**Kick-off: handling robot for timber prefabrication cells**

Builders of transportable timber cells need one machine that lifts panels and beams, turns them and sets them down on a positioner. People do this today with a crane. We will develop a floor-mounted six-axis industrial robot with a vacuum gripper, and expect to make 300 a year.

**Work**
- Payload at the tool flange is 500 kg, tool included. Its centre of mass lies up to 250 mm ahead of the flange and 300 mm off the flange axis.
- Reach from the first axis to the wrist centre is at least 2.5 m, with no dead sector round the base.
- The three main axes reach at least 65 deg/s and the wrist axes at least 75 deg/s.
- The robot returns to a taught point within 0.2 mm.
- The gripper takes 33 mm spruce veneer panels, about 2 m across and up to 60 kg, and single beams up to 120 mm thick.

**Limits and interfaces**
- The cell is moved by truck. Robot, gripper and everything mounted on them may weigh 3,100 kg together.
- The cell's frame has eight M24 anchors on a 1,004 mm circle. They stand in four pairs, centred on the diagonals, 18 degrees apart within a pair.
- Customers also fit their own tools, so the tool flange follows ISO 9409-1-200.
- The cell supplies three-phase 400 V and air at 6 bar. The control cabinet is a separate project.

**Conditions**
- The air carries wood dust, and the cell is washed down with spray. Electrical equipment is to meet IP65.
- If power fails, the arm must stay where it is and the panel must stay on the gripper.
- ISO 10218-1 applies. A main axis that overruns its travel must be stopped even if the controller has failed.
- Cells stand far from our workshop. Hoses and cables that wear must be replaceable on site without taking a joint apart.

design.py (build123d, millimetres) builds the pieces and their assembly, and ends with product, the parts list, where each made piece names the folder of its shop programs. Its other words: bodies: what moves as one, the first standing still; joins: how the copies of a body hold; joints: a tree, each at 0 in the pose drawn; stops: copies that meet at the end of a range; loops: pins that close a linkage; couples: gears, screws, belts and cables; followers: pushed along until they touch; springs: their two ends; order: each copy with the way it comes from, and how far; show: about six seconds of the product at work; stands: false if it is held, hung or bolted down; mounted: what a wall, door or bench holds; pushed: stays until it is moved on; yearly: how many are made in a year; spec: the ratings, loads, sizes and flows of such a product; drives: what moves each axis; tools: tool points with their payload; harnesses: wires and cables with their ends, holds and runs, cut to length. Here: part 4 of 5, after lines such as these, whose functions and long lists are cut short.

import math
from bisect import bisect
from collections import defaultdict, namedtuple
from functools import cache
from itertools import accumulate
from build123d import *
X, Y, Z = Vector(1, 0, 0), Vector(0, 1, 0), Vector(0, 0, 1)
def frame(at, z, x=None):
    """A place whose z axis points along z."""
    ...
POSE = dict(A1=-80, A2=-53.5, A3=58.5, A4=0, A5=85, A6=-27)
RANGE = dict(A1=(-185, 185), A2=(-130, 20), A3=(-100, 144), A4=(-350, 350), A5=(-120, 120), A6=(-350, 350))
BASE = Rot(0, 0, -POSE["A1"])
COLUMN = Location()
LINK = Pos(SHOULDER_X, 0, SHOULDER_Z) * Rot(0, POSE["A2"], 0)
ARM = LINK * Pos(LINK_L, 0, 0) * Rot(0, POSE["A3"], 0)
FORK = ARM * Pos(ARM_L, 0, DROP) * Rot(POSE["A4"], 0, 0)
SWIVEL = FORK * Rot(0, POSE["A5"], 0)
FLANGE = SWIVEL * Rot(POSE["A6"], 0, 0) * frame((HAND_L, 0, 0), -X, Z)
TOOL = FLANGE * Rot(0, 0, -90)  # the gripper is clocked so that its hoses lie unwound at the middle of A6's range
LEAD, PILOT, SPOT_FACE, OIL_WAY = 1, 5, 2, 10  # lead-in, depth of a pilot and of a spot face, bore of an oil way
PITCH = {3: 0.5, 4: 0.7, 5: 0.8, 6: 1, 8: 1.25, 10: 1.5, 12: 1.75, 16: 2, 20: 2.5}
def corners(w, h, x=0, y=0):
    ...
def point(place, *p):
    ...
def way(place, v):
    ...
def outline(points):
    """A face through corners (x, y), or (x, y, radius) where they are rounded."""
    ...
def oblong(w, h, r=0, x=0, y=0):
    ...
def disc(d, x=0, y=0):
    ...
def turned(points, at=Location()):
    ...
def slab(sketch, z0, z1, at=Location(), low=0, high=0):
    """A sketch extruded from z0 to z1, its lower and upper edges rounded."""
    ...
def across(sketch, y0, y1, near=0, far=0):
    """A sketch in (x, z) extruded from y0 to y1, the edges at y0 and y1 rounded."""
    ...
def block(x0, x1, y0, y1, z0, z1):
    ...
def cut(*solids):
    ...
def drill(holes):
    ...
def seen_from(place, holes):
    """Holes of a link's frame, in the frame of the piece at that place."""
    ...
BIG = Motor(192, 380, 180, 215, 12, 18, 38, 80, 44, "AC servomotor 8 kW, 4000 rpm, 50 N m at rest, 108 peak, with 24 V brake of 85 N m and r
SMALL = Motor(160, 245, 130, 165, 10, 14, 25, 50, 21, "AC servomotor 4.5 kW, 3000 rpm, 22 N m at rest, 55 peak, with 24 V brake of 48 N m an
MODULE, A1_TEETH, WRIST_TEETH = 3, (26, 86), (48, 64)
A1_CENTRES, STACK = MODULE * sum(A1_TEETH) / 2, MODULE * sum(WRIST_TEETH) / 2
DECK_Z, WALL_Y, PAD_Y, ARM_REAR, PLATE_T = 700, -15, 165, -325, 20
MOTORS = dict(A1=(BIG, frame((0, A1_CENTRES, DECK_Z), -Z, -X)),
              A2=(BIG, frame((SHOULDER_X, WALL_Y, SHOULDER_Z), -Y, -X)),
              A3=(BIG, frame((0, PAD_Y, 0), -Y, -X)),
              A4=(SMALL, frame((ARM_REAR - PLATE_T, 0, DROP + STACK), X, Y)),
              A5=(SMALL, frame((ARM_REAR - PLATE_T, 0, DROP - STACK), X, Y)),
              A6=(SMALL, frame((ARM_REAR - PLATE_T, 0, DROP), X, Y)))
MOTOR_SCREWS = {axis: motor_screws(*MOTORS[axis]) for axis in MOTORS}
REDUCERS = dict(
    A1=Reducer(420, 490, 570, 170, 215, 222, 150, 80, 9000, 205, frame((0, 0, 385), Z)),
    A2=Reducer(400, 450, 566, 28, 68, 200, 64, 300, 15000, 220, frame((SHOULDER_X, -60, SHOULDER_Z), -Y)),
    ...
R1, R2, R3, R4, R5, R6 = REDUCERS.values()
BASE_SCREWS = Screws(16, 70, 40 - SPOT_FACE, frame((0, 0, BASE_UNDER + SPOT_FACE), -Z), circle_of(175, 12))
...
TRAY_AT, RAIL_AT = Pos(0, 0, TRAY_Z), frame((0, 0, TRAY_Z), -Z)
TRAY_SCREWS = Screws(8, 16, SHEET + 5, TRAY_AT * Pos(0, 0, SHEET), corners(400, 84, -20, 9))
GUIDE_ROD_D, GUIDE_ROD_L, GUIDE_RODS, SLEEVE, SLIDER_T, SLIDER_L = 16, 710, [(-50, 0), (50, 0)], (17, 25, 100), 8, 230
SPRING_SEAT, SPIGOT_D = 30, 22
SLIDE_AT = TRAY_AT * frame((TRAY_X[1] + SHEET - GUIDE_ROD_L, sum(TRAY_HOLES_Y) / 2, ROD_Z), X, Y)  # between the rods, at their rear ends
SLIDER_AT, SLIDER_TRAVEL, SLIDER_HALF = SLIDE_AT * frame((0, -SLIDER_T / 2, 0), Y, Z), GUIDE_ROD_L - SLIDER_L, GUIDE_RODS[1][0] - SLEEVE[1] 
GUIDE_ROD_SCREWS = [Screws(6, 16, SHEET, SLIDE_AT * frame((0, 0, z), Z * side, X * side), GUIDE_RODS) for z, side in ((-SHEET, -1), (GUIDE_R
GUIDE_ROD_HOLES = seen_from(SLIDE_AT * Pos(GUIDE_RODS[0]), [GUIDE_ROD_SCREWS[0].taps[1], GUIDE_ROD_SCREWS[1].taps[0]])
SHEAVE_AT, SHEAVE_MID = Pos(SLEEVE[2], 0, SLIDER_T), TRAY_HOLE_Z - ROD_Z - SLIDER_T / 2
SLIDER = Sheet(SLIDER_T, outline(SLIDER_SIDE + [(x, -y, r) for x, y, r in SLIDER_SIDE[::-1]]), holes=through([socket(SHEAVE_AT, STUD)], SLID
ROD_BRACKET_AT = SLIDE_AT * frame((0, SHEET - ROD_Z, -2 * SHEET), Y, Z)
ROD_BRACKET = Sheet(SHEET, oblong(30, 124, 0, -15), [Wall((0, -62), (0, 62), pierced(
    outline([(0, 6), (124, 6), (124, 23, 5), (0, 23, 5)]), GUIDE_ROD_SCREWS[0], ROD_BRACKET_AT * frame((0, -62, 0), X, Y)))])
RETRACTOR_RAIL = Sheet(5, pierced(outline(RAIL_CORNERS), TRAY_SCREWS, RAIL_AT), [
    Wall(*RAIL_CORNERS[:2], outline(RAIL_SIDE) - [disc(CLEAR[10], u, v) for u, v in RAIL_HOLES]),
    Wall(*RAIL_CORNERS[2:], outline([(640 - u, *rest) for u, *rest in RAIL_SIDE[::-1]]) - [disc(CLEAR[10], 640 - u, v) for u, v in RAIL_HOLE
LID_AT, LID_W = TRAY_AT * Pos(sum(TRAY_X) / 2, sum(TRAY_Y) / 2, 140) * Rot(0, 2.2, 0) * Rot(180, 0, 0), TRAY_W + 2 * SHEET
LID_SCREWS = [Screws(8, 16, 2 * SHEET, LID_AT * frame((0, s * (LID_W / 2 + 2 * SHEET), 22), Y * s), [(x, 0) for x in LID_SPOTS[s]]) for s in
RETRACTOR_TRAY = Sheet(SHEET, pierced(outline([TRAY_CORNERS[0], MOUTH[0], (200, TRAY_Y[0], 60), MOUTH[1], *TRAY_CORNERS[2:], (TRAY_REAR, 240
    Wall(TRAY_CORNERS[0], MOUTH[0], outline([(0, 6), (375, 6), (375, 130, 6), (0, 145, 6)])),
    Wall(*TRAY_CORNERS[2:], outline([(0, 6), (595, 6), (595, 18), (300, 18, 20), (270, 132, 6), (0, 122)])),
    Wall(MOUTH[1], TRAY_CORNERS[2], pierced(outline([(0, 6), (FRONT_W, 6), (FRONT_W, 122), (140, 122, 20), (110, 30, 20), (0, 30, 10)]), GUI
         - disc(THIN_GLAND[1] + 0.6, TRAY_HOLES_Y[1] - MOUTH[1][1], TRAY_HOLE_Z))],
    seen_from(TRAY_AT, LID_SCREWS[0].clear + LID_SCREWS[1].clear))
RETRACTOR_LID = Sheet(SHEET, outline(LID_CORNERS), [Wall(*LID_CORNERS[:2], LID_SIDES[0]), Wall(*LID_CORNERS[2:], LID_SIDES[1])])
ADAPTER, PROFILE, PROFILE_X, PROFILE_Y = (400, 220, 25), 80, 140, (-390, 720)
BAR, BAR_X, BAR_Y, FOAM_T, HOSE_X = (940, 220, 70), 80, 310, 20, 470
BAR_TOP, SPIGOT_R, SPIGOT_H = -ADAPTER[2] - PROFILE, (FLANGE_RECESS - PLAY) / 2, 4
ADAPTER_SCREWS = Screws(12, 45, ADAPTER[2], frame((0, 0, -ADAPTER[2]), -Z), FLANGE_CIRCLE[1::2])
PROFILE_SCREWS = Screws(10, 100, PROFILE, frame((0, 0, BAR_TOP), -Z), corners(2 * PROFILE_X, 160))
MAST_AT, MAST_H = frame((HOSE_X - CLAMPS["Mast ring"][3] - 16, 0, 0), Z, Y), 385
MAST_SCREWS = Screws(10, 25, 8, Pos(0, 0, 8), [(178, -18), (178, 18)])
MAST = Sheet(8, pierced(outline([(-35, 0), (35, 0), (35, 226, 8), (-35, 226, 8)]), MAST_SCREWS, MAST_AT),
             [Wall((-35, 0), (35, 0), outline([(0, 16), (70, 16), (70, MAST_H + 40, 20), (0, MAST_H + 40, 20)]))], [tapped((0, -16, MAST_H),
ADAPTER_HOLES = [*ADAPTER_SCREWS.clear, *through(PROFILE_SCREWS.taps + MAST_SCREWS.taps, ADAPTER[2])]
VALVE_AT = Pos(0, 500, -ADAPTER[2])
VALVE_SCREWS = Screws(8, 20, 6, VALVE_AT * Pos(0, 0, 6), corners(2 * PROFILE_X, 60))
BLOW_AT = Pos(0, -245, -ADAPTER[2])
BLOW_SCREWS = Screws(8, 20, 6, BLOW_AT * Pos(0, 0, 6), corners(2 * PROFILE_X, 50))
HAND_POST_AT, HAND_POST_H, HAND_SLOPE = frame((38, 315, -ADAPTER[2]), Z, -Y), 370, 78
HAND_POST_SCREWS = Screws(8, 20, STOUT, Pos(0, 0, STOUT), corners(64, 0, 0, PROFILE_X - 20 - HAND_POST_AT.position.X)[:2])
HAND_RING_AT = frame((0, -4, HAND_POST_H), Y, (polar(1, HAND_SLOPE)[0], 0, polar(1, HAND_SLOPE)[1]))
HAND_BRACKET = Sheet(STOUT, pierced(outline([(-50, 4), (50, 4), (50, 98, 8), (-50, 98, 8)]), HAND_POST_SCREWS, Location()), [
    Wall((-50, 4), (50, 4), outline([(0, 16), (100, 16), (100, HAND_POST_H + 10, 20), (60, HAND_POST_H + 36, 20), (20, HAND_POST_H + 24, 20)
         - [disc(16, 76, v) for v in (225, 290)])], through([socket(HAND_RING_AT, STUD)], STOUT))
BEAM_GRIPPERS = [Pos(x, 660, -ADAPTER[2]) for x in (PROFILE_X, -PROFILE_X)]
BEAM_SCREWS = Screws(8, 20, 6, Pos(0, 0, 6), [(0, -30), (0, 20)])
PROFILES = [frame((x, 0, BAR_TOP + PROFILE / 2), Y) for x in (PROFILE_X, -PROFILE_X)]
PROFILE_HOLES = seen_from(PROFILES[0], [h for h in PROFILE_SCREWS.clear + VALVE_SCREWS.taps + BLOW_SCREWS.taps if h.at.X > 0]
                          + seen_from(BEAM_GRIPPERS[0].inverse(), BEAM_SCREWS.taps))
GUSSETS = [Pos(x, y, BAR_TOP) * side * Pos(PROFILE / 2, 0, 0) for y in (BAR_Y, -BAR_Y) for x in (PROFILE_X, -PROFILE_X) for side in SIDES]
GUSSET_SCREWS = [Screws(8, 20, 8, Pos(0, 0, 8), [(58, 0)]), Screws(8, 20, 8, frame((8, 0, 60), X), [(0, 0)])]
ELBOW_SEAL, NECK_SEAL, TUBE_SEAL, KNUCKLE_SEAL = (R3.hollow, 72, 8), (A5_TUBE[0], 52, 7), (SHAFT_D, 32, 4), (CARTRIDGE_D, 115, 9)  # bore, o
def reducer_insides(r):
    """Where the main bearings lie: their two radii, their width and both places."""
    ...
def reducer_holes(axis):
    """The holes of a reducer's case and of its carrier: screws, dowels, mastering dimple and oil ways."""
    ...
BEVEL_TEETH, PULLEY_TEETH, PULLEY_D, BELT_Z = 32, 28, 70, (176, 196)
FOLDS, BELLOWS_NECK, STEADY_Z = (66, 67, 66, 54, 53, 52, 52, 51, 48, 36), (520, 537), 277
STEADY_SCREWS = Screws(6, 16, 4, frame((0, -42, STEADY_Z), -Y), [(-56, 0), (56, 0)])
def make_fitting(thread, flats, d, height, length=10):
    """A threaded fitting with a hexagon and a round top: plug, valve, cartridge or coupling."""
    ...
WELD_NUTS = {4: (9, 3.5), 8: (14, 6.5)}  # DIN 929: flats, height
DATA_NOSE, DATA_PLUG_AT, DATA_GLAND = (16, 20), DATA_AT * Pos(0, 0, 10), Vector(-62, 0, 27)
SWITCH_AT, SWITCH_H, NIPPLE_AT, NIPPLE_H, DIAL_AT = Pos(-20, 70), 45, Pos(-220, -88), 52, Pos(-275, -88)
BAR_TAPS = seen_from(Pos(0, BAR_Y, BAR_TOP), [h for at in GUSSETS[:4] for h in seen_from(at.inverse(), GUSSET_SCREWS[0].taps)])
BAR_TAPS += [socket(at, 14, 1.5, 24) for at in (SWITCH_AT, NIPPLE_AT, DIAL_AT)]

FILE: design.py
def make_blow_off_valve():
    with BuildPart() as valve:
        extrude(oblong(2 * PROFILE_X + 40, 90, 6), 6, Z)
        add(slab(oblong(150, 90, 4), 6, 58))
        add(slab(oblong(146, 86, 4), 58, 72, high=4))
        drill(seen_from(BLOW_AT, BLOW_SCREWS.clear))
    return valve.part


def make_vacuum_gauge():
    with BuildPart() as gauge:
        add(make_fitting(14, 17, 12, 14))
        add(turned([(0, -14), (21, -14, 5), (21, 12, 1), (19, 12), (19, 10), (0, 10)], frame((0, 0, 30), -X)))
    return gauge.part


def make_profile_cap():
    with BuildPart() as cap:
        extrude(oblong(PROFILE, PROFILE, 4), 4, -Z)
        add([slab(disc(6.8, *p), 0, 10) for p in corners(40, 40)])
    return cap.part


def make_beam_gripper():
    """A parallel gripper on its angle foot, with its jaws open."""
    with BuildPart() as gripper:
        extrude(oblong(80, 110, 6, 0, 10), 6, Z)
        add(across(oblong(90, 230, 8, 0, -20), 61, 150, far=4))
        for z in (-105, 65):
            add(across(oblong(70, 26, 4, 0, z), 150, 240, far=3))
        cut(block(-14, 14, 142, 151, -90, 50))
        drill(BEAM_SCREWS.clear)
    return gripper.part


PANEL_SHAPE, WORK_T = [(-525, 410), (-595, -795), (315, -1160), (1345, -605), (1305, 515), (470, 915)], 33


def make_plywood_panel():
    with BuildPart() as panel:
        extrude(outline(PANEL_SHAPE), WORK_T, -Z)
    return panel.part


# ---------------------------------------------------------------- list of pieces
WHITE, BLACK, IRON, ALLOY, PLAIN = "#eceeee paint", "#1c1d1f paint", "ductile iron", "aluminium 6061-T6", "mild steel S235"
TOUGH, CASE, SHAFTING, DARK = "alloy steel 42CrMo4", "case-hardening steel 16MnCr5", "hardened shaft steel", "#2c2e31 paint"
PIECES = {}


def thread(male, d, pitch, z0, z1):
    return {"male": male, "d": d, "pitch": pitch, "from": [0, 0, z0], "to": [0, 0, z1]}


def threads(holes):
    return [{"male": False, "d": h.thread, "pitch": h.pitch, "from": h.at, "to": h.at + h.along * h.full} for h in holes if h.thread]


def made(name, material, finish, holes=(), screwed=()):
    PIECES[name] = {"folder": name.lower().replace(" ", "_"), "material": material, "finish": finish, "threads": [*threads(holes), *screwed]}


def bought(name, sold_as, finish, kg, material="steel", **more):
    PIECES[name] = {"bought": sold_as, "finish": finish, "material": material, "grams": round(kg * 1000, 1), **more}


made("Base", IRON, WHITE, BASE_HOLES)
made("Column", IRON, WHITE, COLUMN_HOLES)
made("Link arm", IRON, WHITE, LINK_HOLES)
made("Arm", "aluminium A356", WHITE, ARM_HOLES)
made("Fork", IRON, WHITE, FORK_HOLES)
made("Swivel housing", IRON, WHITE, SWIVEL_HOLES)
made("Belt cover", "aluminium A356", WHITE, BELT_COVER_HOLES)
made("Reducer cover", "aluminium A356", WHITE)
made("Motor plate", ALLOY, WHITE, PLATE_HOLES)
made("Wrist root", ALLOY, WHITE)
made("Elbow cap", ALLOY, WHITE)
made("Tool flange", TOUGH, "blackened steel", FLANGE_HOLES)
made("Cable guide", "structural steel S355", "steel")
for gear_name in ("A1 pinion", "Wrist pinion", "A4 wheel", "A5 wheel"):
    made(gear_name, CASE, "steel", PULLER_HOLES if "wheel" in gear_name else ())
for shaft_name in ("A4 shaft", "A5 shaft", "A6 shaft"):
    made(shaft_name, SHAFTING, "steel")
for turned_name in ("Wrist coupling", "Elbow coupling", "Pinion shaft", "Cross shaft", "Hand shaft"):
    made(turned_name, TOUGH, "steel")
made("Bearing cartridge", "steel C45", "steel", CARTRIDGE_JACKS)
made("Cylinder eye", "structural steel S355", DARK, VENT)
made("Cylinder tube", "structural steel S355", DARK, screwed=[thread(True, TUBE_THREAD, 2, TUBE_RELIEF[1], HEAD_RELIEF[0] + 2)])
made("Cylinder head", "steel C45", DARK, CYLINDER_HEAD_HOLES, [thread(False, TUBE_THREAD, 2, HEAD_Z[0], HEAD_RELIEF[0])])
made("Piston", IRON, "steel", screwed=[thread(False, ROD_THREAD, 2, -PISTON_L, ROD_RELIEF[1] - 1)])
made("Piston rod", TOUGH, "chrome", screwed=[thread(True, ROD_THREAD, 2, 1 - PISTON_L, ROD_RELIEF[0]), thread(True, ROD_THREAD, 2, ROD_L + 5, ROD_L + 32)])
made("Rod eye", TOUGH, DARK, [ROD_EYE_HOLE])
made("Port block", "steel C45", DARK, BLOCK_HOLES)
made("Pivot pin", TOUGH, "steel", PIN_HOLES)
made("Tail cap", "steel C45", "blackened steel")
made("Link cap", "steel C45", "blackened steel", LINK_CAP_JACKS)
made("Oil cap", "steel C45", "blackened steel")
made("Stop plate", "structural steel S355", BLACK, STOP_PLATE_HOLES)
made("Stop lever", TOUGH, "blackened steel")
made("Dog", TOUGH, "blackened steel")
made("Stop sector", "structural steel S355", WHITE)
made("Gauge post", "steel C45", "zinc steel", screwed=[thread(True, 12, PITCH[12], -16, POST_RELIEF[0])])
made("Gauge bar", PLAIN, WHITE, GAUGE_BAR.holes)
made("Bearing retainer", PLAIN, "blackened steel")
made("Slider", PLAIN, "zinc steel", SLIDER.holes)
made("Guide sleeve", PLAIN, "zinc steel")
made("Guide rod", "stainless steel 303", "stainless steel", GUIDE_ROD_HOLES)
made("Return spring", "spring steel", "blackened steel")
made("Drum half", PLAIN, BLACK)
made("Drum bridge", PLAIN, BLACK)
for sheet_name, sheet in {"Connector panel": CONNECTOR_PANEL, "Box lid": BOX_LID, "Tail box": TAIL_BOX, "Clamp post": CLAMP_POST, "Hose stay": HOSE_STAY,
                          "Clamp bar": CLAMP_BAR, "Arm bracket": ARM_BRACKET, "Retractor rail": RETRACTOR_RAIL, "Retractor tray": RETRACTOR_TRAY,
                          "Retractor lid": RETRACTOR_LID, "Rod bracket": ROD_BRACKET, "Blank plate": BLANK_PLATE, "Hand bracket": HAND_BRACKET}.items():
    made(sheet_name, PLAIN, BLACK, sheet.holes)
made("Junction box", "stainless steel 304", "stainless steel", JUNCTION_BOX.holes)
made("Blower shelf", PLAIN, "zinc steel")
made("Mast", "structural steel S355", "zinc steel", MAST.holes)
made("Resolver box", "aluminium 6063-T6", BLACK, BOX_PORT)
made("Resolver board", "FR4", "green")
made("Adapter plate", ALLOY, "aluminium", ADAPTER_HOLES)
made("Frame profile", "aluminium 6063-T6", "aluminium", PROFILE_HOLES)

MOTOR_SHARES = {"case": 0.5, "stator": 0.26, "rotor": 0.16, "brake": 0.06, "resolver": 0.006, "bearing": 0.007}
INPUT_KG = dict(A1=24, A2=5, A3=5, A4=3, A5=1.4, A6=1)
for size_name, motor in (("Main motor", BIG), ("Wrist motor", SMALL)):
    for part, share in MOTOR_SHARES.items():
        bought(f"{size_name} {part}", motor.name, {"case": "#232427 paint", "stator": "copper"}.get(part, "steel"), motor.kg * share)
for axis_name, unit in REDUCERS.items():
    label = f"cycloidal reducer {unit.ratio} to 1, {unit.rated} N m, with main bearings and seals"
    case_holes, carrier_holes = reducer_holes(axis_name)
    bought(f"{axis_name} reducer case", label, WHITE, unit.kg * 0.3, threads=threads(case_holes))
    bought(f"{axis_name} reducer carrier", label, "blackened steel", unit.kg * 0.663 - INPUT_KG[axis_name], threads=threads(carrier_holes))
    bought(f"{axis_name} reducer input", label, "steel", INPUT_KG[axis_name])
    bought(f"{axis_name} main bearing", label, "steel", unit.kg * 0.018)
    bought(f"{axis_name} output seal", label, "black rubber", unit.kg * 0.001, "rubber FKM")
for number, sizes in BEARINGS.items():
    for part, share in (("inner", 0.3), ("outer", 0.7)):
        bought(f"Bearing {number} {part}", "ball bearing {}-2RS, {} x {} x {}".format(number, *sizes), "steel", sizes[3] * share)
bought("Pivot bearing inner", "double-row roller bearing 60 x 95 x 46 with wide inner ring", "steel", 0.7)
bought("Pivot bearing outer", "double-row roller bearing 60 x 95 x 46 with wide inner ring", "steel", 0.8)
bought("Needle bearing", "needle bearing HK4020-2RS", "steel", 0.05)
bought("Steady bearing", "needle bearing HK2520-2RS", "steel", 0.03)
bought("Key", "parallel key DIN6885 A 8 x 7 x 20", "steel", 0.008)
bought("Long key", "parallel key DIN6885 A 8 x 7 x 40", "steel", 0.017)
for shaft_d, sizes in CIRCLIPS.items():
    bought(f"Circlip {shaft_d}", "shaft circlip DIN 471 {} x {}, groove {} x {}".format(shaft_d, *sizes), "blackened steel", shaft_d ** 2 / 280000, "spring steel", flexible=True)
bought("Mitre gear", "bevel gear 1:1, module 2.5, 32 teeth, finished bore 25 S7 with keyway, hardened", "steel", 0.55)
bought("Hollow mitre gear", "bevel gear 1:1, module 2.5, 32 teeth, finished bore 40 S7 with keyway, hardened", "steel", 0.42)
bought("Pulley", "timing pulley 28-8M-20 with one flange, finished bore 25 S7 with keyway", "steel", 0.62)
for seal_name, sizes in {"Elbow seal": ELBOW_SEAL, "Root seal": ROOT_SEAL, "Neck seal": NECK_SEAL, "Tube seal": TUBE_SEAL, "Cross shaft seal": CROSS_SEAL,
                         "Knuckle seal": KNUCKLE_SEAL, "Cap seal": CAP_SEAL, "Bulkhead seal": BULKHEAD_SEAL, "Needle seal": NEEDLE_SEAL}.items():
    bought(seal_name, "shaft seal {} x {} x {}".format(*sizes), "black rubber", (sizes[1] ** 2 - sizes[0] ** 2) * sizes[2] / 700000, "rubber FKM")
bought("A5 belt", "timing belt 784-8M-20, high torque", "black rubber", 0.09, "rubber CR")
bought("A6 belt", "timing belt 744-8M-20, high torque", "black rubber", 0.085, "rubber CR")
# Its pin, eccentric and running ring are drawn as one
bought("Tension roller", "flanged tension roller 40 with lockable eccentric, M10", "steel", 0.3, threads=[thread(True, 10, 1.5, 0, -12)])
bought("Tube O-ring", "O-ring 94 x 3.5, NBR 90", "black rubber", 0.004, "rubber NBR")
bought("Rod O-ring", "O-ring 26 x 2.5, NBR 90", "black rubber", 0.001, "rubber NBR")
bought("Tube back-up ring", "back-up ring 94.4 x 100 x 1.4", "white plastic", 0.0015, "TPU")
bought("Rod back-up ring", "back-up ring 26 x 30 x 1.4", "white plastic", 0.0003, "TPU")
bought("Earth stud", "earth stud M6 with nut, on an M10 foot", "brass", 0.03, "brass", threads=[thread(True, 10, 1.5, 0, -12)])
bought("Spacer", "spacer tube 10 x 5.5 x 68", "zinc steel", 0.03)
bought("Deck seal", "shaft seal 110 x 130 x 12", "black rubber", 0.08, "rubber FKM")
bought("Piston seal", "piston seal 85 x 74 x 9", "black rubber", 0.015, "TPU")
bought("Rod seal", "rod seal 40 x 50 x 8", "black rubber", 0.007, "TPU")
bought("Port seal", "sealing ring 12 x 16 x 2", "black rubber", 0.0003, "rubber NBR")
bought("Bellows", "rod bellows 110 to 40, 100 to 400 long, with ear clip", "#45484a rubber", 0.3, "rubber NBR")
bought("Bellows clip", "worm-drive hose clip 100 to 120", "stainless steel", 0.04, "stainless steel 304")
bought("Steady clamp", "pipe clamp 110 with two M6 threads", "black plastic", 0.09, "PA6", threads=threads(STEADY_SCREWS.taps))
bought("Accumulator", "diaphragm accumulator 3.5 l, 330 bar, nitrogen at 154 bar, with port seal", DARK, 13.8, threads=[thread(True, 18, 1.5, 0, -14)])
bought("Bursting plug", "bursting disc plug M14x1.5, 330 bar", "zinc steel", 0.04, threads=[thread(True, 14, 1.5, 0, -10)])
bought("Gauge", "pressure gauge 63, 0 to 400 bar, back entry", "stainless steel", 0.2, threads=[thread(True, 14, 1.5, 0, -12)])
bought("Gauge dial", "pressure gauge 63, 0 to 400 bar, back entry", "white paint", 0.01)
bought("Filling valve", "hydraulic test coupling M14x1.5 with cap", "zinc steel", 0.08, threads=[thread(True, 14, 1.5, 0, -10)])

bought("Screw plug", "screw plug M14x1.5 with sealing thread", "zinc steel", 0.03, threads=[thread(True, 14, 1.5, 0, -10)])
bought("Breather", "breather M10x1", "brass", 0.03, "brass", threads=[thread(True, 10, 1, 0, -10)])
bought("Mastering cartridge", "mastering gauge cartridge M10 with feeler pin and cap", "zinc steel", 0.04, threads=[thread(True, 10, 1.5, 0, -10)])
bought("Buffer", "polyurethane stop buffer 50 x 50, M12", "#e4e2dc rubber", 0.17, "TPU", threads=[thread(True, 12, 1.75, 0, -16)])
bought("Flat buffer", "polyurethane stop buffer 40 x 15, M8", "black rubber", 0.04, "TPU", threads=[thread(True, 8, 1.25, 0, -8)])
bought("Cable entry", "split push-in cable entry for a hole of 63, with six sealing ways, IP65", "black rubber", 0.05, "rubber NBR")
bought("Window plug", "sealing plug for a bore of 80", "black rubber", 0.05, "rubber NBR")
for clamp_name, sizes in CLAMPS.items():
    bought(clamp_name, f"hinged hose clamp {sizes[0]} on an M10 stud" + " with ball joint" * (clamp_name in CLAMP_LEANS), "black plastic",
           sizes[1] ** 2 / (120000 if clamp_name == "Mast ring" else 60000), "PA6", threads=[thread(True, STUD, 1.5, 0, -8)])
bought("Mast ring cap", PIECES["Mast ring"]["bought"], "black plastic", 0.2, "PA6")
for gland_name, (gland_bore, gland_thread) in (("Large gland", THICK_GLAND), ("Small gland", THIN_GLAND)):
    bought(gland_name, f"conduit gland M{gland_thread}", "black plastic", gland_thread / 1000, "PA6", threads=[thread(True, gland_thread, 2, 0, -14)])
    bought(gland_name + " nut", f"gland lock nut M{gland_thread}", "black plastic", 0.02, "PA6", threads=[thread(False, gland_thread, 2, 0, -8)])
bought("Elbow gland", f"conduit elbow M{THICK_GLAND[1]}", "black plastic", 0.16, "PA6", threads=[thread(True, THICK_GLAND[1], 2, 0, -14)])
bought("Sheave", "hose guide sheave 250 on ball bearings, with M10 stud", "black plastic", 1.1, "PA6", threads=[thread(True, STUD, 1.5, 0, -8)])
bought("Data plug", "angled circular plug M12, metal", "nickel", 0.09, "brass", threads=[thread(True, 12, 1, 10, 2)])
bought("Motor inlet", "modular heavy-duty connector set 24 B, 6 x 4 poles, 40 A, 690 V", "#8b8d90 paint", 0.35, "aluminium")
bought("Motor plug", "modular heavy-duty connector set 24 B, 6 x 4 poles, 40 A, 690 V", "#b9bbbe paint", 0.45, "aluminium")
bought("Data socket", "circular panel socket M12, M20x1.5 mount", "nickel", 0.04, "brass", threads=[thread(True, 20, 1.5, 0, -10), thread(False, 12, 1, 20, 11)])
bought("Air coupling", "bulkhead air coupling for hose 12, M20x1.5", "nickel", 0.07, "brass", threads=[thread(True, 20, 1.5, 0, -10)])
bought("Standoff", "hexagon standoff M3 x 40, male and female", "brass", 0.008, "brass", threads=[thread(True, 3, 0.5, 0, -6), thread(False, 3, 0.5, STANDOFF, STANDOFF - 9)])
bought("Blower", "vacuum pump 400 V 2.2 kW with filter, non-return valve and reversing valve, IP65", "#a4a9ae paint", 58, threads=threads(seen_from(BLOWER_AT, BLOWER_SCREWS.taps)))
bought("Blower filter", "vacuum pump 400 V 2.2 kW with filter, non-return valve and reversing valve, IP65", BLACK, 6)
bought("Vacuum bar", "vacuum area gripper 940 x 220", "aluminium", 9, "aluminium", threads=threads(BAR_TAPS))
bought("Vacuum switch", "vacuum switch 24 V with two outputs, M14x1.5, M8 socket", "stainless steel", 0.05, threads=[thread(True, 14, 1.5, 0, -10)])
bought("Bar cap", "vacuum area gripper 940 x 220", "#2b3050 paint", 0.25, "aluminium")
bought("Bar foam", "vacuum area gripper 940 x 220", "black rubber", 0.25, "foam")
bought("Gusset", "profile angle bracket 80 x 40", "aluminium", 0.15, "aluminium")
bought("Slot nut", "slot nut 8, M8", "zinc steel", 0.012, threads=[thread(False, 8, 1.25, 0, -7)])
for nut_size, (_, nut_height) in WELD_NUTS.items():
    bought(f"Weld nut M{nut_size}", f"hexagon weld nut M{nut_size}", "steel", nut_size ** 2 / 13000, threads=[thread(False, nut_size, PITCH[nut_size], 0, -nut_height)])
bought("Hose branch", "hose Y-piece 60", "zinc steel", 0.6)
bought("Valve terminal", "valve terminal 24 V, 9 valves, fieldbus, IP65", "#b5b8bc plastic", 3, "aluminium")
bought("Blow-off valve", "valve block 24 V, 2 valves, fieldbus in and out, IP65", "#26272a plastic", 1.2, "aluminium")
bought("Hose nipple", "push-in fitting with non-return valve for hose 10, M14x1.5", "brass", 0.07, "brass", threads=[thread(True, 14, 1.5, 0, -10)])
bought("Vacuum gauge", "vacuum gauge 40, -1 to 0 bar, M14x1.5", "black plastic", 0.08, threads=[thread(True, 14, 1.5, 0, -10)])
bought("Profile cap", "end cap for profile 80 x 80", "black plastic", 0.03, "PA6")
bought("Beam gripper", "pneumatic long-stroke parallel gripper on an angle foot", "aluminium", 6, "aluminium")
bought("Plywood panel", "spruce veneer panel 33 mm, the workpiece", "spruce", 46, "spruce", prop=True)
for dowel_size in ("8x20", "12x30", "16x40", "16x60"):
    PIECES["Dowel " + dowel_size] = {"bought": "ISO2338 " + dowel_size}

# ---------------------------------------------------------------- copies and order of assembly
PLACES, BODIES, JOINS = defaultdict(list), defaultdict(list), []


def copy(piece, body, at):
    """Places one more copy of a piece on a body and gives its name."""
    PLACES[piece].append(at)
    BODIES[body].append(f"{piece}-{len(PLACES[piece])}")
    return BODIES[body][-1]


def put(names, direction, travel=300, **joined):
    """A step; its first copy is joined as named, such as press="Base-1"."""
    names = [names] if isinstance(names, str) else names
    JOINS.extend([names[0], other, how] for how, other in joined.items())
    return {"put": names, "from": direction, "travel": travel}


def fit(piece, body, at, travel=60, side=1, **joined):
    """Places a copy and puts it in along its own z axis."""
    return put(copy(piece, body, at), way(at, Z * side), travel, **joined)


def opened(piece, body, at, **joined):
    """Places a ring that is spread to go on."""
    return {"put": put(copy(piece, body, at), Z, **joined)["put"], "in_place": "opened"}


def then(step, *moves):
    """A step whose way in has further straight moves, counted from its place outward."""
    return {"put": step["put"], "path": [step["from"] * step["travel"], *moves]} if moves else step


def group(name, steps, direction, travel, *moves):
    return [{"group": name, "steps": steps}, then(put("@" + name, direction, travel), *moves)]


def screw(pattern, body, link):
    name = f"Screw M{pattern.size}x{pattern.length}"
    PIECES[name] = {"bought": f"ISO4762 M{pattern.size}x{pattern.length}", "finish": "zinc steel"}
    return put([copy(name, body, link * at) for at in pattern.places], way(link, pattern.out), pattern.length + 5)


def bearing(number, at, turning, standing):
    return [copy(f"Bearing {number} outer", standing, at), copy(f"Bearing {number} inner", turning, at)]


def key(shaft, k, at, body):
    middle, length = shaft.keys[k]
    return fit("Key" if length == KEY_L else "Long key", body, at * key_place(shaft.d, middle), 12)


def circlip(shaft, k, at, body):
    face, side = shaft.clips[k]
    return opened(f"Circlip {shaft.d}", body, at * frame((0, 0, face), Z * side))


def dowel(pins, body, link, into):
    return [fit(f"Dowel {pins.d}x{pins.length}", body, link * at * Pos(0, 0, -pins.length / 2), press=into) for at in pins.places]


def plugs(places, body, link, travel=60):
    return [fit("Screw plug", body, link * at, travel) for at in places]


def gauge_bar(body, at):
    return [fit("Gauge bar", body, at * Pos(0, 0, -GAUGE_BAR.t)), screw(GAUGE_BAR_SCREWS, body, at), fit("Mastering cartridge", body, at)]


def servomotor(axis, body, link, rotor, phase=0):
    m, at = MOTORS[axis][0], link * MOTORS[axis][1]
    name = "Main motor" if m is BIG else "Wrist motor"
    return [copy(f"{name} rotor", rotor, at * Rot(0, 0, phase)), *(copy(f"{name} {part}", body, at) for part in ("case", "stator", "brake", "resolver", "bearing")),
            copy(f"{name} bearing", body, at * Pos(0, 0, 108 - m.length))]


def reducer(axis, link, case, carrier, shaft, phase=0):
    at = link * REDUCERS[axis].at
    return [copy(f"{axis} reducer case", case, at), copy(f"{axis} reducer carrier", carrier, at), copy(f"{axis} reducer input", shaft, at * Rot(0, 0, phase)),
            copy(f"{axis} output seal", case, at), *(copy(f"{axis} main bearing", case, at * Pos(0, 0, z)) for z in reducer_insides(REDUCERS[axis])[3])]


def cartridge(name, link, standing, turning, phase):
    """A cross shaft with its bearings, seal and mitre gear, built in its cartridge and screwed in. The hand's has oil on both sides, and no seal."""
    at, hand = link * CARTRIDGES[name], name == "hand"
    spun, out, sizes = at * Rot(0, 0, phase), way(at, Z), HAND_SHAFT if hand else CROSS_SHAFT
    sleeve, shaft = copy("Bearing cartridge", standing, at), copy("Hand shaft" if hand else "Cross shaft", turning, spun)
    rings = [bearing("6205", at * Pos(0, 0, z), turning, standing) for z in (MOUNT, CARTRIDGE_END - 15)]
    JOINS.extend([inner, shaft, "press"] for _, inner in rings)
    seals = [] if hand else [fit("Cross shaft seal", standing, at * frame((0, 0, CROSS_SEAL_Z), -Z), press=sleeve)]
    return [*group(name + " cartridge", [put(sleeve, out), *seals, put(rings[0], -out, 40, press=sleeve), put(shaft, out, 180), put(rings[1], out, 90, press=sleeve),
                                         key(sizes, 0, spun, turning), fit("Mitre gear", turning, spun, 50, -1, press=shaft), circlip(sizes, 0, spun, turning),
                                         *([circlip(sizes, 1, spun, turning)] if hand else []), key(sizes, 1, spun, turning)], out, 220),
            screw(CARTRIDGE_SCREWS[name], standing, link)]


def pulley(body, at, shaft):
    return [fit("Pulley", body, at, press=shaft), circlip(CROSS_SHAFT, 1, at, body)]


def gland(name, body, at, wall, angled=None):
    return [fit(angled or name, body, at, 30), fit(name + " nut", body, at * Pos(0, 0, -wall), 14, -1)]


def weld_nuts(patterns, body, link, sheet):
    return [fit(f"Weld nut M{p.size}", body, link * at * Pos(0, 0, -p.grip), 20, -1, weld=sheet) for p in patterns for at in p.places]


def belt(axis, roller):
    """A belt slides onto its pulleys together with its roller, whose eccentric then tightens it."""
    out = way(FORK * roller, Z)
    return group(axis + " belt", [fit(axis + " belt", "fork", FORK * CARTRIDGES[axis.lower()]),
                                  then(put(copy("Tension roller", "fork", FORK * roller), -UP, 10), out * 60)], out, 60)


HALF_A1, HALF_WRIST, HALF_BEVEL = 180 / A1_TEETH[0], 180 / WRIST_TEETH[0], 180 / BEVEL_TEETH
AHEAD, UP, REAR, HAND = way(ARM, X), way(ARM, Z), way(BASE, -X), way(SWIVEL, X)
AXIS = ARM * LINE

ORDER = [{"put": [copy("Base", "base", BASE)]},
         fit("Cable guide", "base", BASE, press="Base-1"),
         *(fit("Earth stud", "base", BASE * at) for at in BASE_EARTHS),
         fit("Harness clamp", "base", BASE * BASE_CLAMP, 20),
         *dowel(A1_CARRIER_DOWELS, "base", BASE, "Base-1"), *plugs([A1_DRAIN], "base", BASE), fit("Gauge post", "base", BASE * GAUGE_POST_AT),
         *group("A1 stop", [fit("Stop plate", "base", BASE * STOP_PLATE_AT), *(fit("Buffer", "base", BASE * STOP_PLATE_AT * at, 20) for at in A1_BUFFERS),
                            put(copy("Stop lever", "stop lever", BASE * LEVER_AT), way(BASE * LEVER_AT, Y), 320),
                            fit("Dowel 16x60", "stop lever", BASE * LEVER_AT * Pos(0, 0, -LEVER_W / 2), 70, press="Stop lever-1")], Z, 300),
         screw(STOP_PLATE_SCREWS, "base", BASE),
         *group("column", [fit("Column", "column", COLUMN), fit("Dog", "column", DOG_AT, 70, -1), screw(DOG_SCREW, "column", DOG_AT),
                           *dowel(A1_CASE_DOWELS, "column", COLUMN, "Column-1"),
                           put(reducer("A1", COLUMN, "column", "base", "A1 gear"), -Z), screw(A1_CASE_SCREWS, "column", COLUMN)], Z, 400),
         screw(BASE_SCREWS, "base", BASE),
         then(fit("Deck seal", "column", Pos(0, 0, DECK_Z - 12), press="Column-1"), Y * 140, Z * 600), then(fit("Screw plug", "column", A1_OIL), X * -200, Z * 600),
         *group("A1 motor", [put(servomotor("A1", "column", COLUMN, "A1 rotor", HALF_A1), Z),
                             fit("A1 pinion", "A1 rotor", MOTORS["A1"][1] * Rot(0, 0, HALF_A1) * frame((0, 0, BIG.shaft_l), -Z), 90, -1, press="Main motor rotor-1")], Z, 700),
         screw(MOTOR_SCREWS["A1"], "column", COLUMN),
         fit("Clamp post", "column", DECK_POST_AT, 500), then(screw(POST_SCREWS, "column", DECK_POST_AT), Z * 500),
         then(fit("Harness clamp", "column", DECK_POST_AT * frame((0, -12, POST_H), -Y, Z), 20), Z * 60, X * -130, Z * 400)]

ORDER += [*group("link arm", [fit("Link arm", "link", LINK), put(reducer("A2", COLUMN, "link", "column", "A2 rotor", 180), Y),
                              screw(HUB_SCREWS, "link", LINK), *(fit("Buffer", "link", LINK * at) for at in A2_BUFFERS + A3_BUFFERS)], -Y, 400),
          screw(A2_CARRIER_SCREWS, "column", COLUMN), *plugs(A2_OIL, "column", COLUMN, 450),
          put(servomotor("A2", "column", COLUMN, "A2 rotor"), Y, 520), screw(MOTOR_SCREWS["A2"], "column", COLUMN)]

ORDER += [*dowel(A3_CARRIER_DOWELS, "link", LINK, "Link arm-1"),
          *group("arm", [fit("Arm", "arm", ARM), *dowel(A3_CASE_DOWELS, "arm", ARM, "Arm-1"),
                         *group("A3 reducer", [put(reducer("A3", ARM, "arm", "link", "A3 rotor", 180), -Y),
                                               fit("Elbow seal", "arm", ARM * R3.at * Pos(0, 0, R3.length + 1), 180, press="A3 reducer case-1")], -Y, 320),
                         screw(A3_CASE_SCREWS, "arm", ARM), fit("Stop sector", "arm", ARM * A3_FLANGE, 100), screw(SECTOR_SCREWS, "arm", ARM)], Y, 300),
          screw(HEAD_SCREWS, "link", LINK), fit("Elbow cap", "link", LINK * HEAD_AT * Pos(0, 0, -HEAD_FLOOR), 220, press="Link arm-1"),
          *plugs([*A3_OIL, EAR_PLUG], "link", LINK, 220),
          fit("Elbow coupling", "A3 rotor", ARM * MOTORS["A3"][1] * Pos(0, 0, BIG.shaft_l + 1 - ELBOW_COUPLING.step), 160, -1, press="A3 reducer input-1"),
          put(servomotor("A3", "arm", ARM, "A3 rotor"), Y, 200), screw(MOTOR_SCREWS["A3"], "arm", ARM)]

# The A4 shaft passes its seal before it takes its front key, and the wrist goes on over that.
TUBE_BEARING = bearing("6012", AXIS * Pos(0, 0, BULKHEAD), "A4 shaft", "arm")
ORDER += [fit("Bulkhead seal", "arm", ARM * frame(BULKHEAD_SEAT.at, X) * Pos(0, 0, SEAL_SEAT - BULKHEAD_SEAL[2]), 200, -1, press="Arm-1"),
          *group("A4 shaft", [fit("A4 shaft", "A4 shaft", AXIS, press=TUBE_BEARING[1]), circlip(A4_SHAFT, 0, AXIS, "A4 shaft"), put(TUBE_BEARING, -AHEAD, 80, press="Arm-1"),
                              key(A4_SHAFT, 0, AXIS, "A4 shaft"),
                              fit("Needle bearing", "A4 shaft", AXIS * Pos(0, 0, WHEEL_X + NEEDLE_DEPTH - NEEDLE[2]), side=-1, press="A4 shaft-1")], -AHEAD, 980),
          key(A4_SHAFT, 1, AXIS, "A4 shaft"),
          *dowel(NOSE_DOWELS, "arm", ARM, "Arm-1"), fit("Wrist root", "arm", ARM * ROOT_AT), *dowel(A4_CASE_DOWELS, "arm", ARM, "Wrist root-1"),
          fit("Root seal", "arm", ARM * ROOT_AT * Pos(0, 0, ROOT_WEB[0]), 100, press="Wrist root-1"),
          put(reducer("A4", ARM, "arm", "fork", "A4 shaft", 90), AHEAD, 120), screw(A4_CASE_SCREWS, "arm", ARM),
          fit("Neck seal", "A4 shaft", ARM * R4.at * Pos(0, 0, 8), side=-1, press="A4 reducer input-1")]

NECK_BEARING = bearing("6308", FORK * frame((APEX5 - MOUNT, 0, 0), -X), "A5 shaft", "fork")
CROTCH_BEARING = bearing("6205", FORK * frame((APEX6 + MOUNT, 0, 0), X), "A6 shaft", "fork")
KNUCKLE_BEARING = bearing("61918", SWIVEL * frame((0, SWIVEL_Y[0], 0), Y), "fork", "swivel")
ORDER += [*group("fork", [
    fit("Fork", "fork", FORK), *dowel(A4_CARRIER_DOWELS, "fork", FORK, "Fork-1"), *dowel(A5_CASE_DOWELS, "fork", FORK, "Fork-1"),
    *(fit("Flat buffer", "fork", FORK * at) for at in A5_BUFFERS),
    *group("A6 shaft", [fit("A6 shaft", "A6 shaft", AXIS, press=CROTCH_BEARING[1]), circlip(A6_SHAFT, 1, AXIS, "A6 shaft"), key(A6_SHAFT, 1, AXIS, "A6 shaft"),
                        fit("Mitre gear", "A6 shaft", FORK * frame((APEX6, 0, 0), X, Y), press="A6 shaft-1"),
                        put(CROTCH_BEARING, AHEAD, 40, press="Fork-1"), circlip(A6_SHAFT, 2, AXIS, "A6 shaft")], -AHEAD, 200),
    *group("A5 shaft", [fit("A5 shaft", "A5 shaft", AXIS, press=NECK_BEARING[1]),
                        *(fit("Steady bearing", "A5 shaft", AXIS * frame((0, 0, end - side * STEADY_DEPTH), Z * side), 90, press="A5 shaft-1") for end, side in zip(A5_ENDS, (-1, 1))),
                        fit("Tube seal", "A5 shaft", AXIS * Pos(0, 0, A5_ENDS[1] - 1 - TUBE_SEAL[2]), press="A5 shaft-1"),
                        circlip(A5_SHAFT, 1, AXIS, "A5 shaft"), put(NECK_BEARING, AHEAD, 70, press="Fork-1"), key(A5_SHAFT, 1, AXIS, "A5 shaft"),
                        fit("Hollow mitre gear", "A5 shaft", FORK * frame((APEX5, 0, 0), -X, Y), 50, -1, press="A5 shaft-1"), circlip(A5_SHAFT, 2, AXIS, "A5 shaft")], -AHEAD, 1100),
    *cartridge("a5", FORK, "fork", "A5 cross shaft", HALF_BEVEL), *cartridge("a6", FORK, "fork", "A6 cross shaft", HALF_BEVEL)], AHEAD, 1050),
    screw(FORK_SCREWS, "fork", FORK),
    *group("swivel", [fit("Swivel housing", "swivel", SWIVEL), fit("Knuckle seal", "swivel", SWIVEL * frame((0, SWIVEL_Y[0] + 20, 0), Y), side=-1, press="Swivel housing-1"),
                      put(KNUCKLE_BEARING, -Y, 60, press="Swivel housing-1"), *cartridge("hand", SWIVEL, "swivel", "A6 input", 0),
                      *dowel(A6_CASE_DOWELS, "swivel", SWIVEL, "Swivel housing-1"), *plugs(SWIVEL_OIL, "swivel", SWIVEL),
                      put(reducer("A6", SWIVEL, "swivel", "tool", "A6 input", 90), HAND, 100), screw(A6_CASE_SCREWS, "swivel", SWIVEL),
                      *group("flange", [fit("Tool flange", "tool", FLANGE), *dowel(A6_CARRIER_DOWELS, "tool", FLANGE, "Tool flange-1")], HAND, 60),
                      screw(FLANGE_SCREWS, "tool", FLANGE)], HAND, 350),
    *dowel(A5_CARRIER_DOWELS, "swivel", SWIVEL, "Swivel housing-1"),
    put(reducer("A5", FORK, "fork", "swivel", "A5 input"), Y, 150), screw(A5_CARRIER_SCREWS, "swivel", SWIVEL),
    fit("Oil cap", "fork", FORK * OIL_CAP_AT), fit("Cap seal", "fork", FORK * OIL_CAP_AT * Pos(0, 0, 1), press="Oil cap-1"), screw(A5_CASE_SCREWS, "fork", FORK),
    *cartridge("knuckle", FORK, "fork", "A6 knuckle shaft", HALF_BEVEL - POSE["A5"])]

JOINS.append([KNUCKLE_BEARING[1], "Bearing cartridge-4", "glue"])  # a slip fit with retaining compound

ORDER += [*pulley("A5 cross shaft", PLACES["Cross shaft"][0], "Cross shaft-1"), *pulley("A5 input", FORK * frame((0, 0, 0), Y), "A5 reducer input-1"),
          *pulley("A6 cross shaft", PLACES["Cross shaft"][1], "Cross shaft-2"), *pulley("A6 knuckle shaft", PLACES["Cross shaft"][2], "Cross shaft-3"),
          *belt("A5", ROLLERS[0]), *belt("A6", ROLLERS[1]),
          fit("Belt cover", "fork", FORK * NEAR_COVER), screw(NEAR_SCREWS, "fork", FORK),
          fit("Reducer cover", "fork", FORK * FAR_COVER), screw(FAR_SCREWS, "fork", FORK)]

PINION_BEARINGS = {high: bearing("6205", AXIS * Pos(0, high, BULKHEAD), body, "arm") for high, body in ((STACK, "A4 rotor"), (-STACK, "A5 rotor"))}
ORDER += [fit("Needle seal", "A4 shaft", AXIS * Pos(0, 0, WHEEL_X + LEAD), 180, -1, press="A4 shaft-1"),
          *(put(rings, -AHEAD, 180, press="Arm-1") for rings in PINION_BEARINGS.values()),
          fit("Bearing retainer", "arm", ARM * RETAINER_AT, 180), screw(RETAINER_SCREWS, "arm", ARM),
          fit("A4 wheel", "A4 shaft", AXIS * Pos(0, 0, WHEEL_X), 180, -1, press="A4 shaft-1")]


def wrist_pinion(axis, high, facing):
    at, body = AXIS * Pos(0, high, PINION_X) * Rot(0, 0, HALF_WRIST), axis + " rotor"
    shaft, rings = copy("Pinion shaft", body, at), PINION_BEARINGS[high]
    return group(axis + " pinion", [put(shaft, AHEAD, press=rings[1]), key(PINION_SHAFT, 1, at, body),
                                    put(copy("Wrist pinion", body, at * facing), -AHEAD, 110, press=shaft), key(PINION_SHAFT, 0, at, body),
                                    fit("Wrist coupling", body, at * Pos(0, 0, -WRIST_COUPLING.length), side=-1, press=shaft)], -AHEAD, 180)


ORDER += [*wrist_pinion("A4", STACK, frame((0, 0, WRIST_PINION.length), -Z)),
          circlip(A5_SHAFT, 0, AXIS, "A5 shaft"), key(A5_SHAFT, 0, AXIS, "A5 shaft"), fit("A5 wheel", "A5 shaft", AXIS * Pos(0, 0, PINION_X + 2), 120, -1, press="A5 shaft-1"),
          *wrist_pinion("A5", -STACK, Location()),
          circlip(A6_SHAFT, 0, AXIS, "A6 shaft"), key(A6_SHAFT, 0, AXIS, "A6 shaft"),
          fit("Wrist coupling", "A6 shaft", AXIS * Pos(0, 0, PINION_X - WRIST_COUPLING.length), 90, -1, press="A6 shaft-1"),
          fit("Motor plate", "arm", ARM * PLATE_AT, side=-1), screw(PLATE_SCREWS, "arm", ARM)]
for axis_name, rotor_body, turn in (("A4", "A4 rotor", HALF_WRIST), ("A5", "A5 rotor", HALF_WRIST), ("A6", "A6 shaft", 0)):
    ORDER += [put(servomotor(axis_name, "arm", ARM, rotor_body, turn), -AHEAD, 80), screw(MOTOR_SCREWS[axis_name], "arm", ARM)]
ORDER += [fit("Window plug", "arm", ARM * frame(WINDOW.at, Y), press="Arm-1"),
          *plugs([*ARM_OIL, ARM_WEEP], "arm", ARM), *plugs([*FORK_OIL, NEAR_COVER * COVER_PLUG], "fork", FORK),
          *(fit("Mastering cartridge", "column", at, 25) for at in COLUMN_GAUGES), fit("Mastering cartridge", "link", LINK * A3_GAUGE),
          *gauge_bar("fork", FORK * A4_GAUGE), fit("Mastering cartridge", "fork", FORK * A5_GAUGE), *gauge_bar("swivel", SWIVEL * A6_GAUGE)]


def accumulator(side):
    at = BALANCER * side
    return [fit("Port seal", "cylinder", at * frame((FLAT_X, 0, PORT_Z), X)),
            *group(f"accumulator {SIDES.index(side) + 1}", [fit("Port block", "cylinder", at), fit("Accumulator", "cylinder", at * frame((ACCU_X, 0, PORT_Z - BLOCK_W / 2), -Z))], way(at, X), 150),
            screw(BLOCK_SCREWS, "cylinder", at)]


def pivot(at, eye, body, pin_body):
    return put([copy("Pivot bearing outer", body, frame(at, Y)), copy("Pivot bearing inner", pin_body, frame(at, Y))], -Y, 100, press=eye)


def port(x, side):
    return BALANCER * frame((x, side * BLOCK_W / 2, PORT_Z), Y * side, -X)


ORDER += [*group("counterbalance", [
    fit("Cylinder tube", "cylinder", BALANCER), fit("Cylinder eye", "cylinder", BALANCER, side=-1, weld="Cylinder tube-1"),
    pivot(TAIL, "Cylinder eye-1", "cylinder", "column"),
    fit("Steady clamp", "cylinder", BALANCER, 220, clamp="Cylinder tube-1"), screw(STEADY_SCREWS, "cylinder", BALANCER),
    opened("Tube back-up ring", "cylinder", BALANCER * Pos(0, 0, NOSE_GROOVE[0])), opened("Tube O-ring", "cylinder", BALANCER * Pos(0, 0, NOSE_GROOVE[1] - 2.3)),
    *group("piston", [fit("Piston rod", "rod", ROD_AT), opened("Rod back-up ring", "rod", ROD_AT * Pos(0, 0, JOURNAL_GROOVE[0])),
                      opened("Rod O-ring", "rod", ROD_AT * Pos(0, 0, JOURNAL_GROOVE[1] - 1.8)),
                      fit("Piston", "rod", ROD_AT, side=-1), opened("Piston seal", "rod", ROD_AT)], PULL, 350),
    *group("cylinder head", [fit("Cylinder head", "cylinder", BALANCER), opened("Rod seal", "cylinder", BALANCER)], PULL, 350),
    *group("bellows", [fit("Bellows", "cylinder", BALANCER, clamp="Cylinder head-1"),
                       fit("Bellows clip", "cylinder", BALANCER * Pos(0, 0, BELLOWS_NECK[0] + 2) * Rot(0, 0, -45), 30, -1, clamp="Bellows-1")], PULL, 250),
    fit("Rod eye", "rod", BALANCER * Pos(0, 0, SPAN)), pivot(LUG, "Rod eye-1", "rod", "link"),
    *accumulator(SIDES[0]), *accumulator(SIDES[1]),
    put([copy("Gauge", "cylinder", port(-GAUGE_X, -1)), copy("Gauge dial", "cylinder", port(-GAUGE_X, -1))], -Y, 60),
    fit("Bursting plug", "cylinder", port(BURST_X, -1)),
    fit("Filling valve", "cylinder", port(GAUGE_X, -1)), fit("Filling valve", "cylinder", BALANCER * frame((-BLOCK_X, 0, PORT_Z), -X)),
    *(fit("Screw plug", "cylinder", at) for at in (port(GAUGE_X, 1), port(-GAUGE_X, 1), port(-BURST_X, 1), BALANCER * frame((BLOCK_X, 0, PORT_Z), X))),
    fit("Breather", "cylinder", BALANCER * frame(VENT[0].at, -X))], way(LINK, Z), 110, way(BALANCER, X * -500)),
    fit("Pivot pin", "column", TAIL_PIN_AT, 200, press="Column-1"), fit("Tail cap", "column", TAIL_PIN_AT), screw(TAIL_SCREW, "column", TAIL_PIN_AT),
    fit("Tail cap", "column", TAIL_PIN_AT * KEEPER_AT, 500), then(screw(KEEPER_SCREW, "column", TAIL_PIN_AT), Y * 500),
    fit("Pivot pin", "link", LUG_PIN_AT, 200, press="Link arm-1"), fit("Link cap", "link", LUG_PIN_AT), screw(PIN_SCREWS, "link", LUG_PIN_AT), screw(LUG_SCREWS, "link", LINK)]
JOINS += [[f"Pivot bearing inner-{k}", f"Pivot pin-{k}", "press"] for k in (1, 2)]

ORDER += [*group("connector panel", [
    fit("Connector panel", "base", BASE * PANEL_AT), fit("Drum bridge", "base", BASE * Rot(0, 0, 180), 150, weld="Connector panel-1"),
    *(fit(name, "base", BASE * at) for name, at in zip(("Data socket", "Air coupling", "Air coupling"), SERVICE)),
    put([copy("Standoff", "base", BASE * BOX_AT * Pos(p)) for p in BOARD_HOLES], REAR, 20),
    fit("Resolver board", "base", BASE * BOARD_AT, side=-1), screw(BOARD_SCREWS, "base", BASE),
    put([copy("Spacer", "base", BASE * at) for at in JUNCTION_SCREWS.places], REAR, 20),
    *group("junction box", [fit("Junction box", "base", BASE * JUNCTION_AT), *weld_nuts([*INLET_SCREWS, BLANK_SCREWS], "base", BASE, "Junction box-1")], REAR, 100),
    screw(JUNCTION_SCREWS, "base", BASE), fit("Blank plate", "base", BASE * BLANK_AT), screw(BLANK_SCREWS, "base", BASE),
    *(fit("Motor inlet", "base", BASE * at) for at in INLETS), *(screw(pattern, "base", BASE) for pattern in INLET_SCREWS),
    *(fit("Motor plug", "base", BASE * at) for at in INLETS)], REAR, 250), screw(PANEL_SCREWS, "base", BASE),
    *group("tail box", [fit("Tail box", "column", TAIL_BOX_AT),
                        *gland("Large gland", "column", TAIL_SIDE_AT * Pos(*TAIL_GLANDS[0][::-1]) * Rot(0, 0, -28), SHEET, "Elbow gland"),
                        *gland("Small gland", "column", TAIL_SIDE_AT * Pos(*TAIL_GLANDS[1][::-1]), SHEET)], -X, 300),
    screw(TAIL_BOX_SCREWS, "column", COLUMN), screw(TAIL_SPARES, "column", COLUMN),
    fit("Hose stay", "column", STAY_AT), screw(POST_SCREWS, "column", STAY_AT),
    fit("Conduit clamp", "column", STAY_AT * STAY_STUDS[0], 20), fit("Hose clamp", "column", STAY_AT * STAY_STUDS[1], 20)]
for bar_at, bar_screws, turns, hose_ring in zip(LINK_CLAMPS, LINK_CLAMP_SCREWS, CLAMP_TURNS, ("Hose clamp", "Leaning clamp")):
    ORDER += [fit("Clamp bar", "link", LINK * bar_at), screw(bar_screws, "link", LINK),
              *(fit(name, "link", LINK * bar_at * Pos(0, y, CLAMP_BAR.t) * Rot(0, 0, a)) for name, y, a in zip(("Conduit clamp", hose_ring), BAR_STUDS, turns))]
ORDER += [*(fit("Harness clamp", "link", LINK * at, 20) for at in LINK_RINGS), *(fit("Cable clamp", "arm", ARM * at) for at in ARM_CLAMPS),
          fit("Arm bracket", "arm", ARM * ARM_BRACKET_AT), screw(BRACKET_SCREWS, "arm", ARM), screw(BRACKET_SPARES, "arm", ARM),
          *(step for name, (x, z) in zip(("Large gland", "Small gland"), ARM_GLANDS) for step in gland(name, "arm", ARM * ARM_BRACKET_AT * frame((x, -8, z), -Y), 4)),
          *group("rail", [fit("Retractor rail", "arm", ARM * RAIL_AT), *weld_nuts([TRAY_SCREWS], "arm", ARM, "Retractor rail-1")], UP, 150),
          *(screw(pattern, "arm", ARM) for pattern in RAIL_SCREWS),
          *group("tray", [fit("Retractor tray", "arm", ARM * TRAY_AT), fit("Rod bracket", "arm", ARM * ROD_BRACKET_AT, 150, weld="Retractor tray-1"),
                          *weld_nuts(LID_SCREWS, "arm", ARM, "Retractor tray-1")], UP, 150), screw(TRAY_SCREWS, "arm", ARM),
          *group("slider", [fit("Slider", "slider", ARM * SLIDER_AT), *(fit("Guide sleeve", "slider", ARM * SLIDE_AT * Pos(p), 240, weld="Slider-1") for p in GUIDE_RODS),
                            fit("Sheave", "slider", ARM * SLIDER_AT * SHEAVE_AT), *(fit("Guide rod", "arm", ARM * SLIDE_AT * Pos(p), 240) for p in GUIDE_RODS),
                            *(fit("Return spring", "arm", ARM * SLIDE_AT * Pos(*p, SPRING_SEAT), GUIDE_ROD_L) for p in GUIDE_RODS)], UP, 160),
          *(screw(pattern, "arm", ARM) for pattern in GUIDE_ROD_SCREWS),
          *gland("Small gland", "arm", ARM * TRAY_AT * frame((TRAY_X[1] + SHEET, TRAY_HOLES_Y[1], TRAY_HOLE_Z), -X), SHEET),
          put(copy("Blower shelf", "column", SHELF_AT), Y), screw(SHELF_SCREWS, "column", COLUMN),
          put([copy("Blower", "column", BLOWER_AT), copy("Blower filter", "column", BLOWER_AT)], Y), screw(BLOWER_SCREWS, "column", COLUMN)]


def vacuum_bar(y):
    at = TOOL * Pos(0, y, BAR_TOP)
    caps = [at * Pos(BAR_X, 0) * side * frame((BAR[0] / 2 - 12, 0, -BAR[2] / 2), X, Y) for side in SIDES]
    return put([copy("Vacuum bar", "tool", at), copy("Bar foam", "tool", at * Pos(BAR_X, 0, -BAR[2])), *(copy("Bar cap", "tool", cap) for cap in caps)], HAND, 100)


BRANCH_AT, WORK_AT = TOOL * Pos(HOSE_X, 0, MAST_H) * Rot(-16, -22, 0), Pos(point(TOOL, 0, 0, BAR_TOP - BAR[2] - FOAM_T))
MAST_RING_AT = TOOL * MAST_AT * frame((0, -16, MAST_H), -Y, Z)
ORDER += [fit("Dowel 12x30", "tool", FLANGE * Pos(*FLANGE_CIRCLE[1], -14), side=-1, press="Tool flange-1"), *group("gripper", [
    fit("Adapter plate", "tool", TOOL), put([copy("Frame profile", "tool", TOOL * at) for at in PROFILES], HAND, 60), screw(PROFILE_SCREWS, "tool", TOOL),
    *(put(copy("Slot nut", "tool", TOOL * at * frame((-4.5, 0, 60), X, Z)), way(TOOL, Y * math.copysign(1, at.position.Y)), 480) for at in GUSSETS),
    *(step for at in GUSSETS for step in (put(copy("Gusset", "tool", TOOL * at), HAND, 100), screw(GUSSET_SCREWS[1], "tool", TOOL * at))),
    vacuum_bar(BAR_Y), vacuum_bar(-BAR_Y), *(screw(GUSSET_SCREWS[0], "tool", TOOL * at) for at in GUSSETS),
    fit("Vacuum switch", "tool", TOOL * Pos(0, BAR_Y, BAR_TOP) * SWITCH_AT), *plugs([Pos(0, -BAR_Y, BAR_TOP) * SWITCH_AT,
                                                                                  *(Pos(0, BAR_Y, BAR_TOP) * at for at in (NIPPLE_AT, DIAL_AT))], "tool", TOOL),
    fit("Mast", "tool", TOOL * MAST_AT), screw(MAST_SCREWS, "tool", TOOL),
    fit("Mast ring", "tool", MAST_RING_AT, 30), put(copy("Hose branch", "tool", BRANCH_AT), way(TOOL, X), 300),
    fit("Mast ring cap", "tool", MAST_RING_AT, 30, clamp="Hose branch-1"),
    *(fit(name, "tool", TOOL * Pos(0, -BAR_Y, BAR_TOP) * at, 200) for name, at in (("Hose nipple", NIPPLE_AT), ("Vacuum gauge", DIAL_AT))),
    *(put(copy("Slot nut", "tool", TOOL * HAND_POST_AT * at * frame((0, 0, -STOUT - 4.5), Z, Y)), way(TOOL, Y), 480) for at in HAND_POST_SCREWS.places[::-1]),
    fit("Hand bracket", "tool", TOOL * HAND_POST_AT), screw(HAND_POST_SCREWS, "tool", TOOL * HAND_POST_AT), fit("Hand ring", "tool", TOOL * HAND_POST_AT * HAND_RING_AT),
    *(fit("Profile cap", "tool", TOOL * at * Pos(0, 0, PROFILE_Y[0]), 20, -1, press=f"Frame profile-{k}") for k, at in enumerate(PROFILES, 1)),
    fit("Blow-off valve", "tool", TOOL * BLOW_AT), screw(BLOW_SCREWS, "tool", TOOL),
    fit("Valve terminal", "tool", TOOL * VALVE_AT), screw(VALVE_SCREWS, "tool", TOOL),
    *(step for at in BEAM_GRIPPERS for step in (fit("Beam gripper", "tool", TOOL * at, 200), screw(BEAM_SCREWS, "tool", TOOL * at)))], HAND, 500),
    screw(ADAPTER_SCREWS, "tool", TOOL),
    fit("Retractor lid", "arm", ARM * LID_AT, side=-1), *(screw(pattern, "arm", ARM) for pattern in LID_SCREWS),
    fit("Plywood panel", "workpiece", WORK_AT, side=-1)]

# The resolver box goes over its board once the plugs are on.
ORDER += [fit("Cable entry", "base", BASE * ENTRY_AT, 15, press="Connector panel-1"),
          *group("resolver box", [fit("Resolver box", "base", BASE * BOX_AT), fit("Data socket", "base", BASE * DATA_AT)], REAR, 60),
          fit("Box lid", "base", BASE * BOX_AT * Pos(0, 0, BOX_D)), screw(BOX_SCREWS, "base", BASE), fit("Data plug", "base", BASE * DATA_PLUG_AT)]
for half, turn in enumerate(DRUM_TURNS):
    ORDER += [put(copy("Drum half", "base", BASE * Rot(0, 0, turn)), way(BASE * Rot(0, 0, turn), X), 400),
              *(screw(pattern, "base", BASE) for pattern in DRUM_SCREWS[3 * half:3 * half + 3])]


# ---------------------------------------------------------------- joints and drives
def hinge(name, on, at, moves=None, **more):
    return {"name": name, "type": "hinge", "on": on, "moves": moves or name, "at": at.position, "axis": way(at, Z), **more}


def robot_axis(name, on, moves, at, **first):
    """An axis of the robot; first: where other joints stand while it runs through its whole range."""
    more = {"after": {joint: stands - POSE.get(joint, 0) for joint, stands in first.items()}} if first else {}
    return hinge(name, on, at, moves, range=[end - POSE[name] for end in RANGE[name]], **more)


def couple(follows, drive, ratio, *between, **more):
    return {"follows": follows, "drive": drive, "ratio": ratio, "between": between, **more}


ALONG_Y = frame((0, 0, 0), Y)
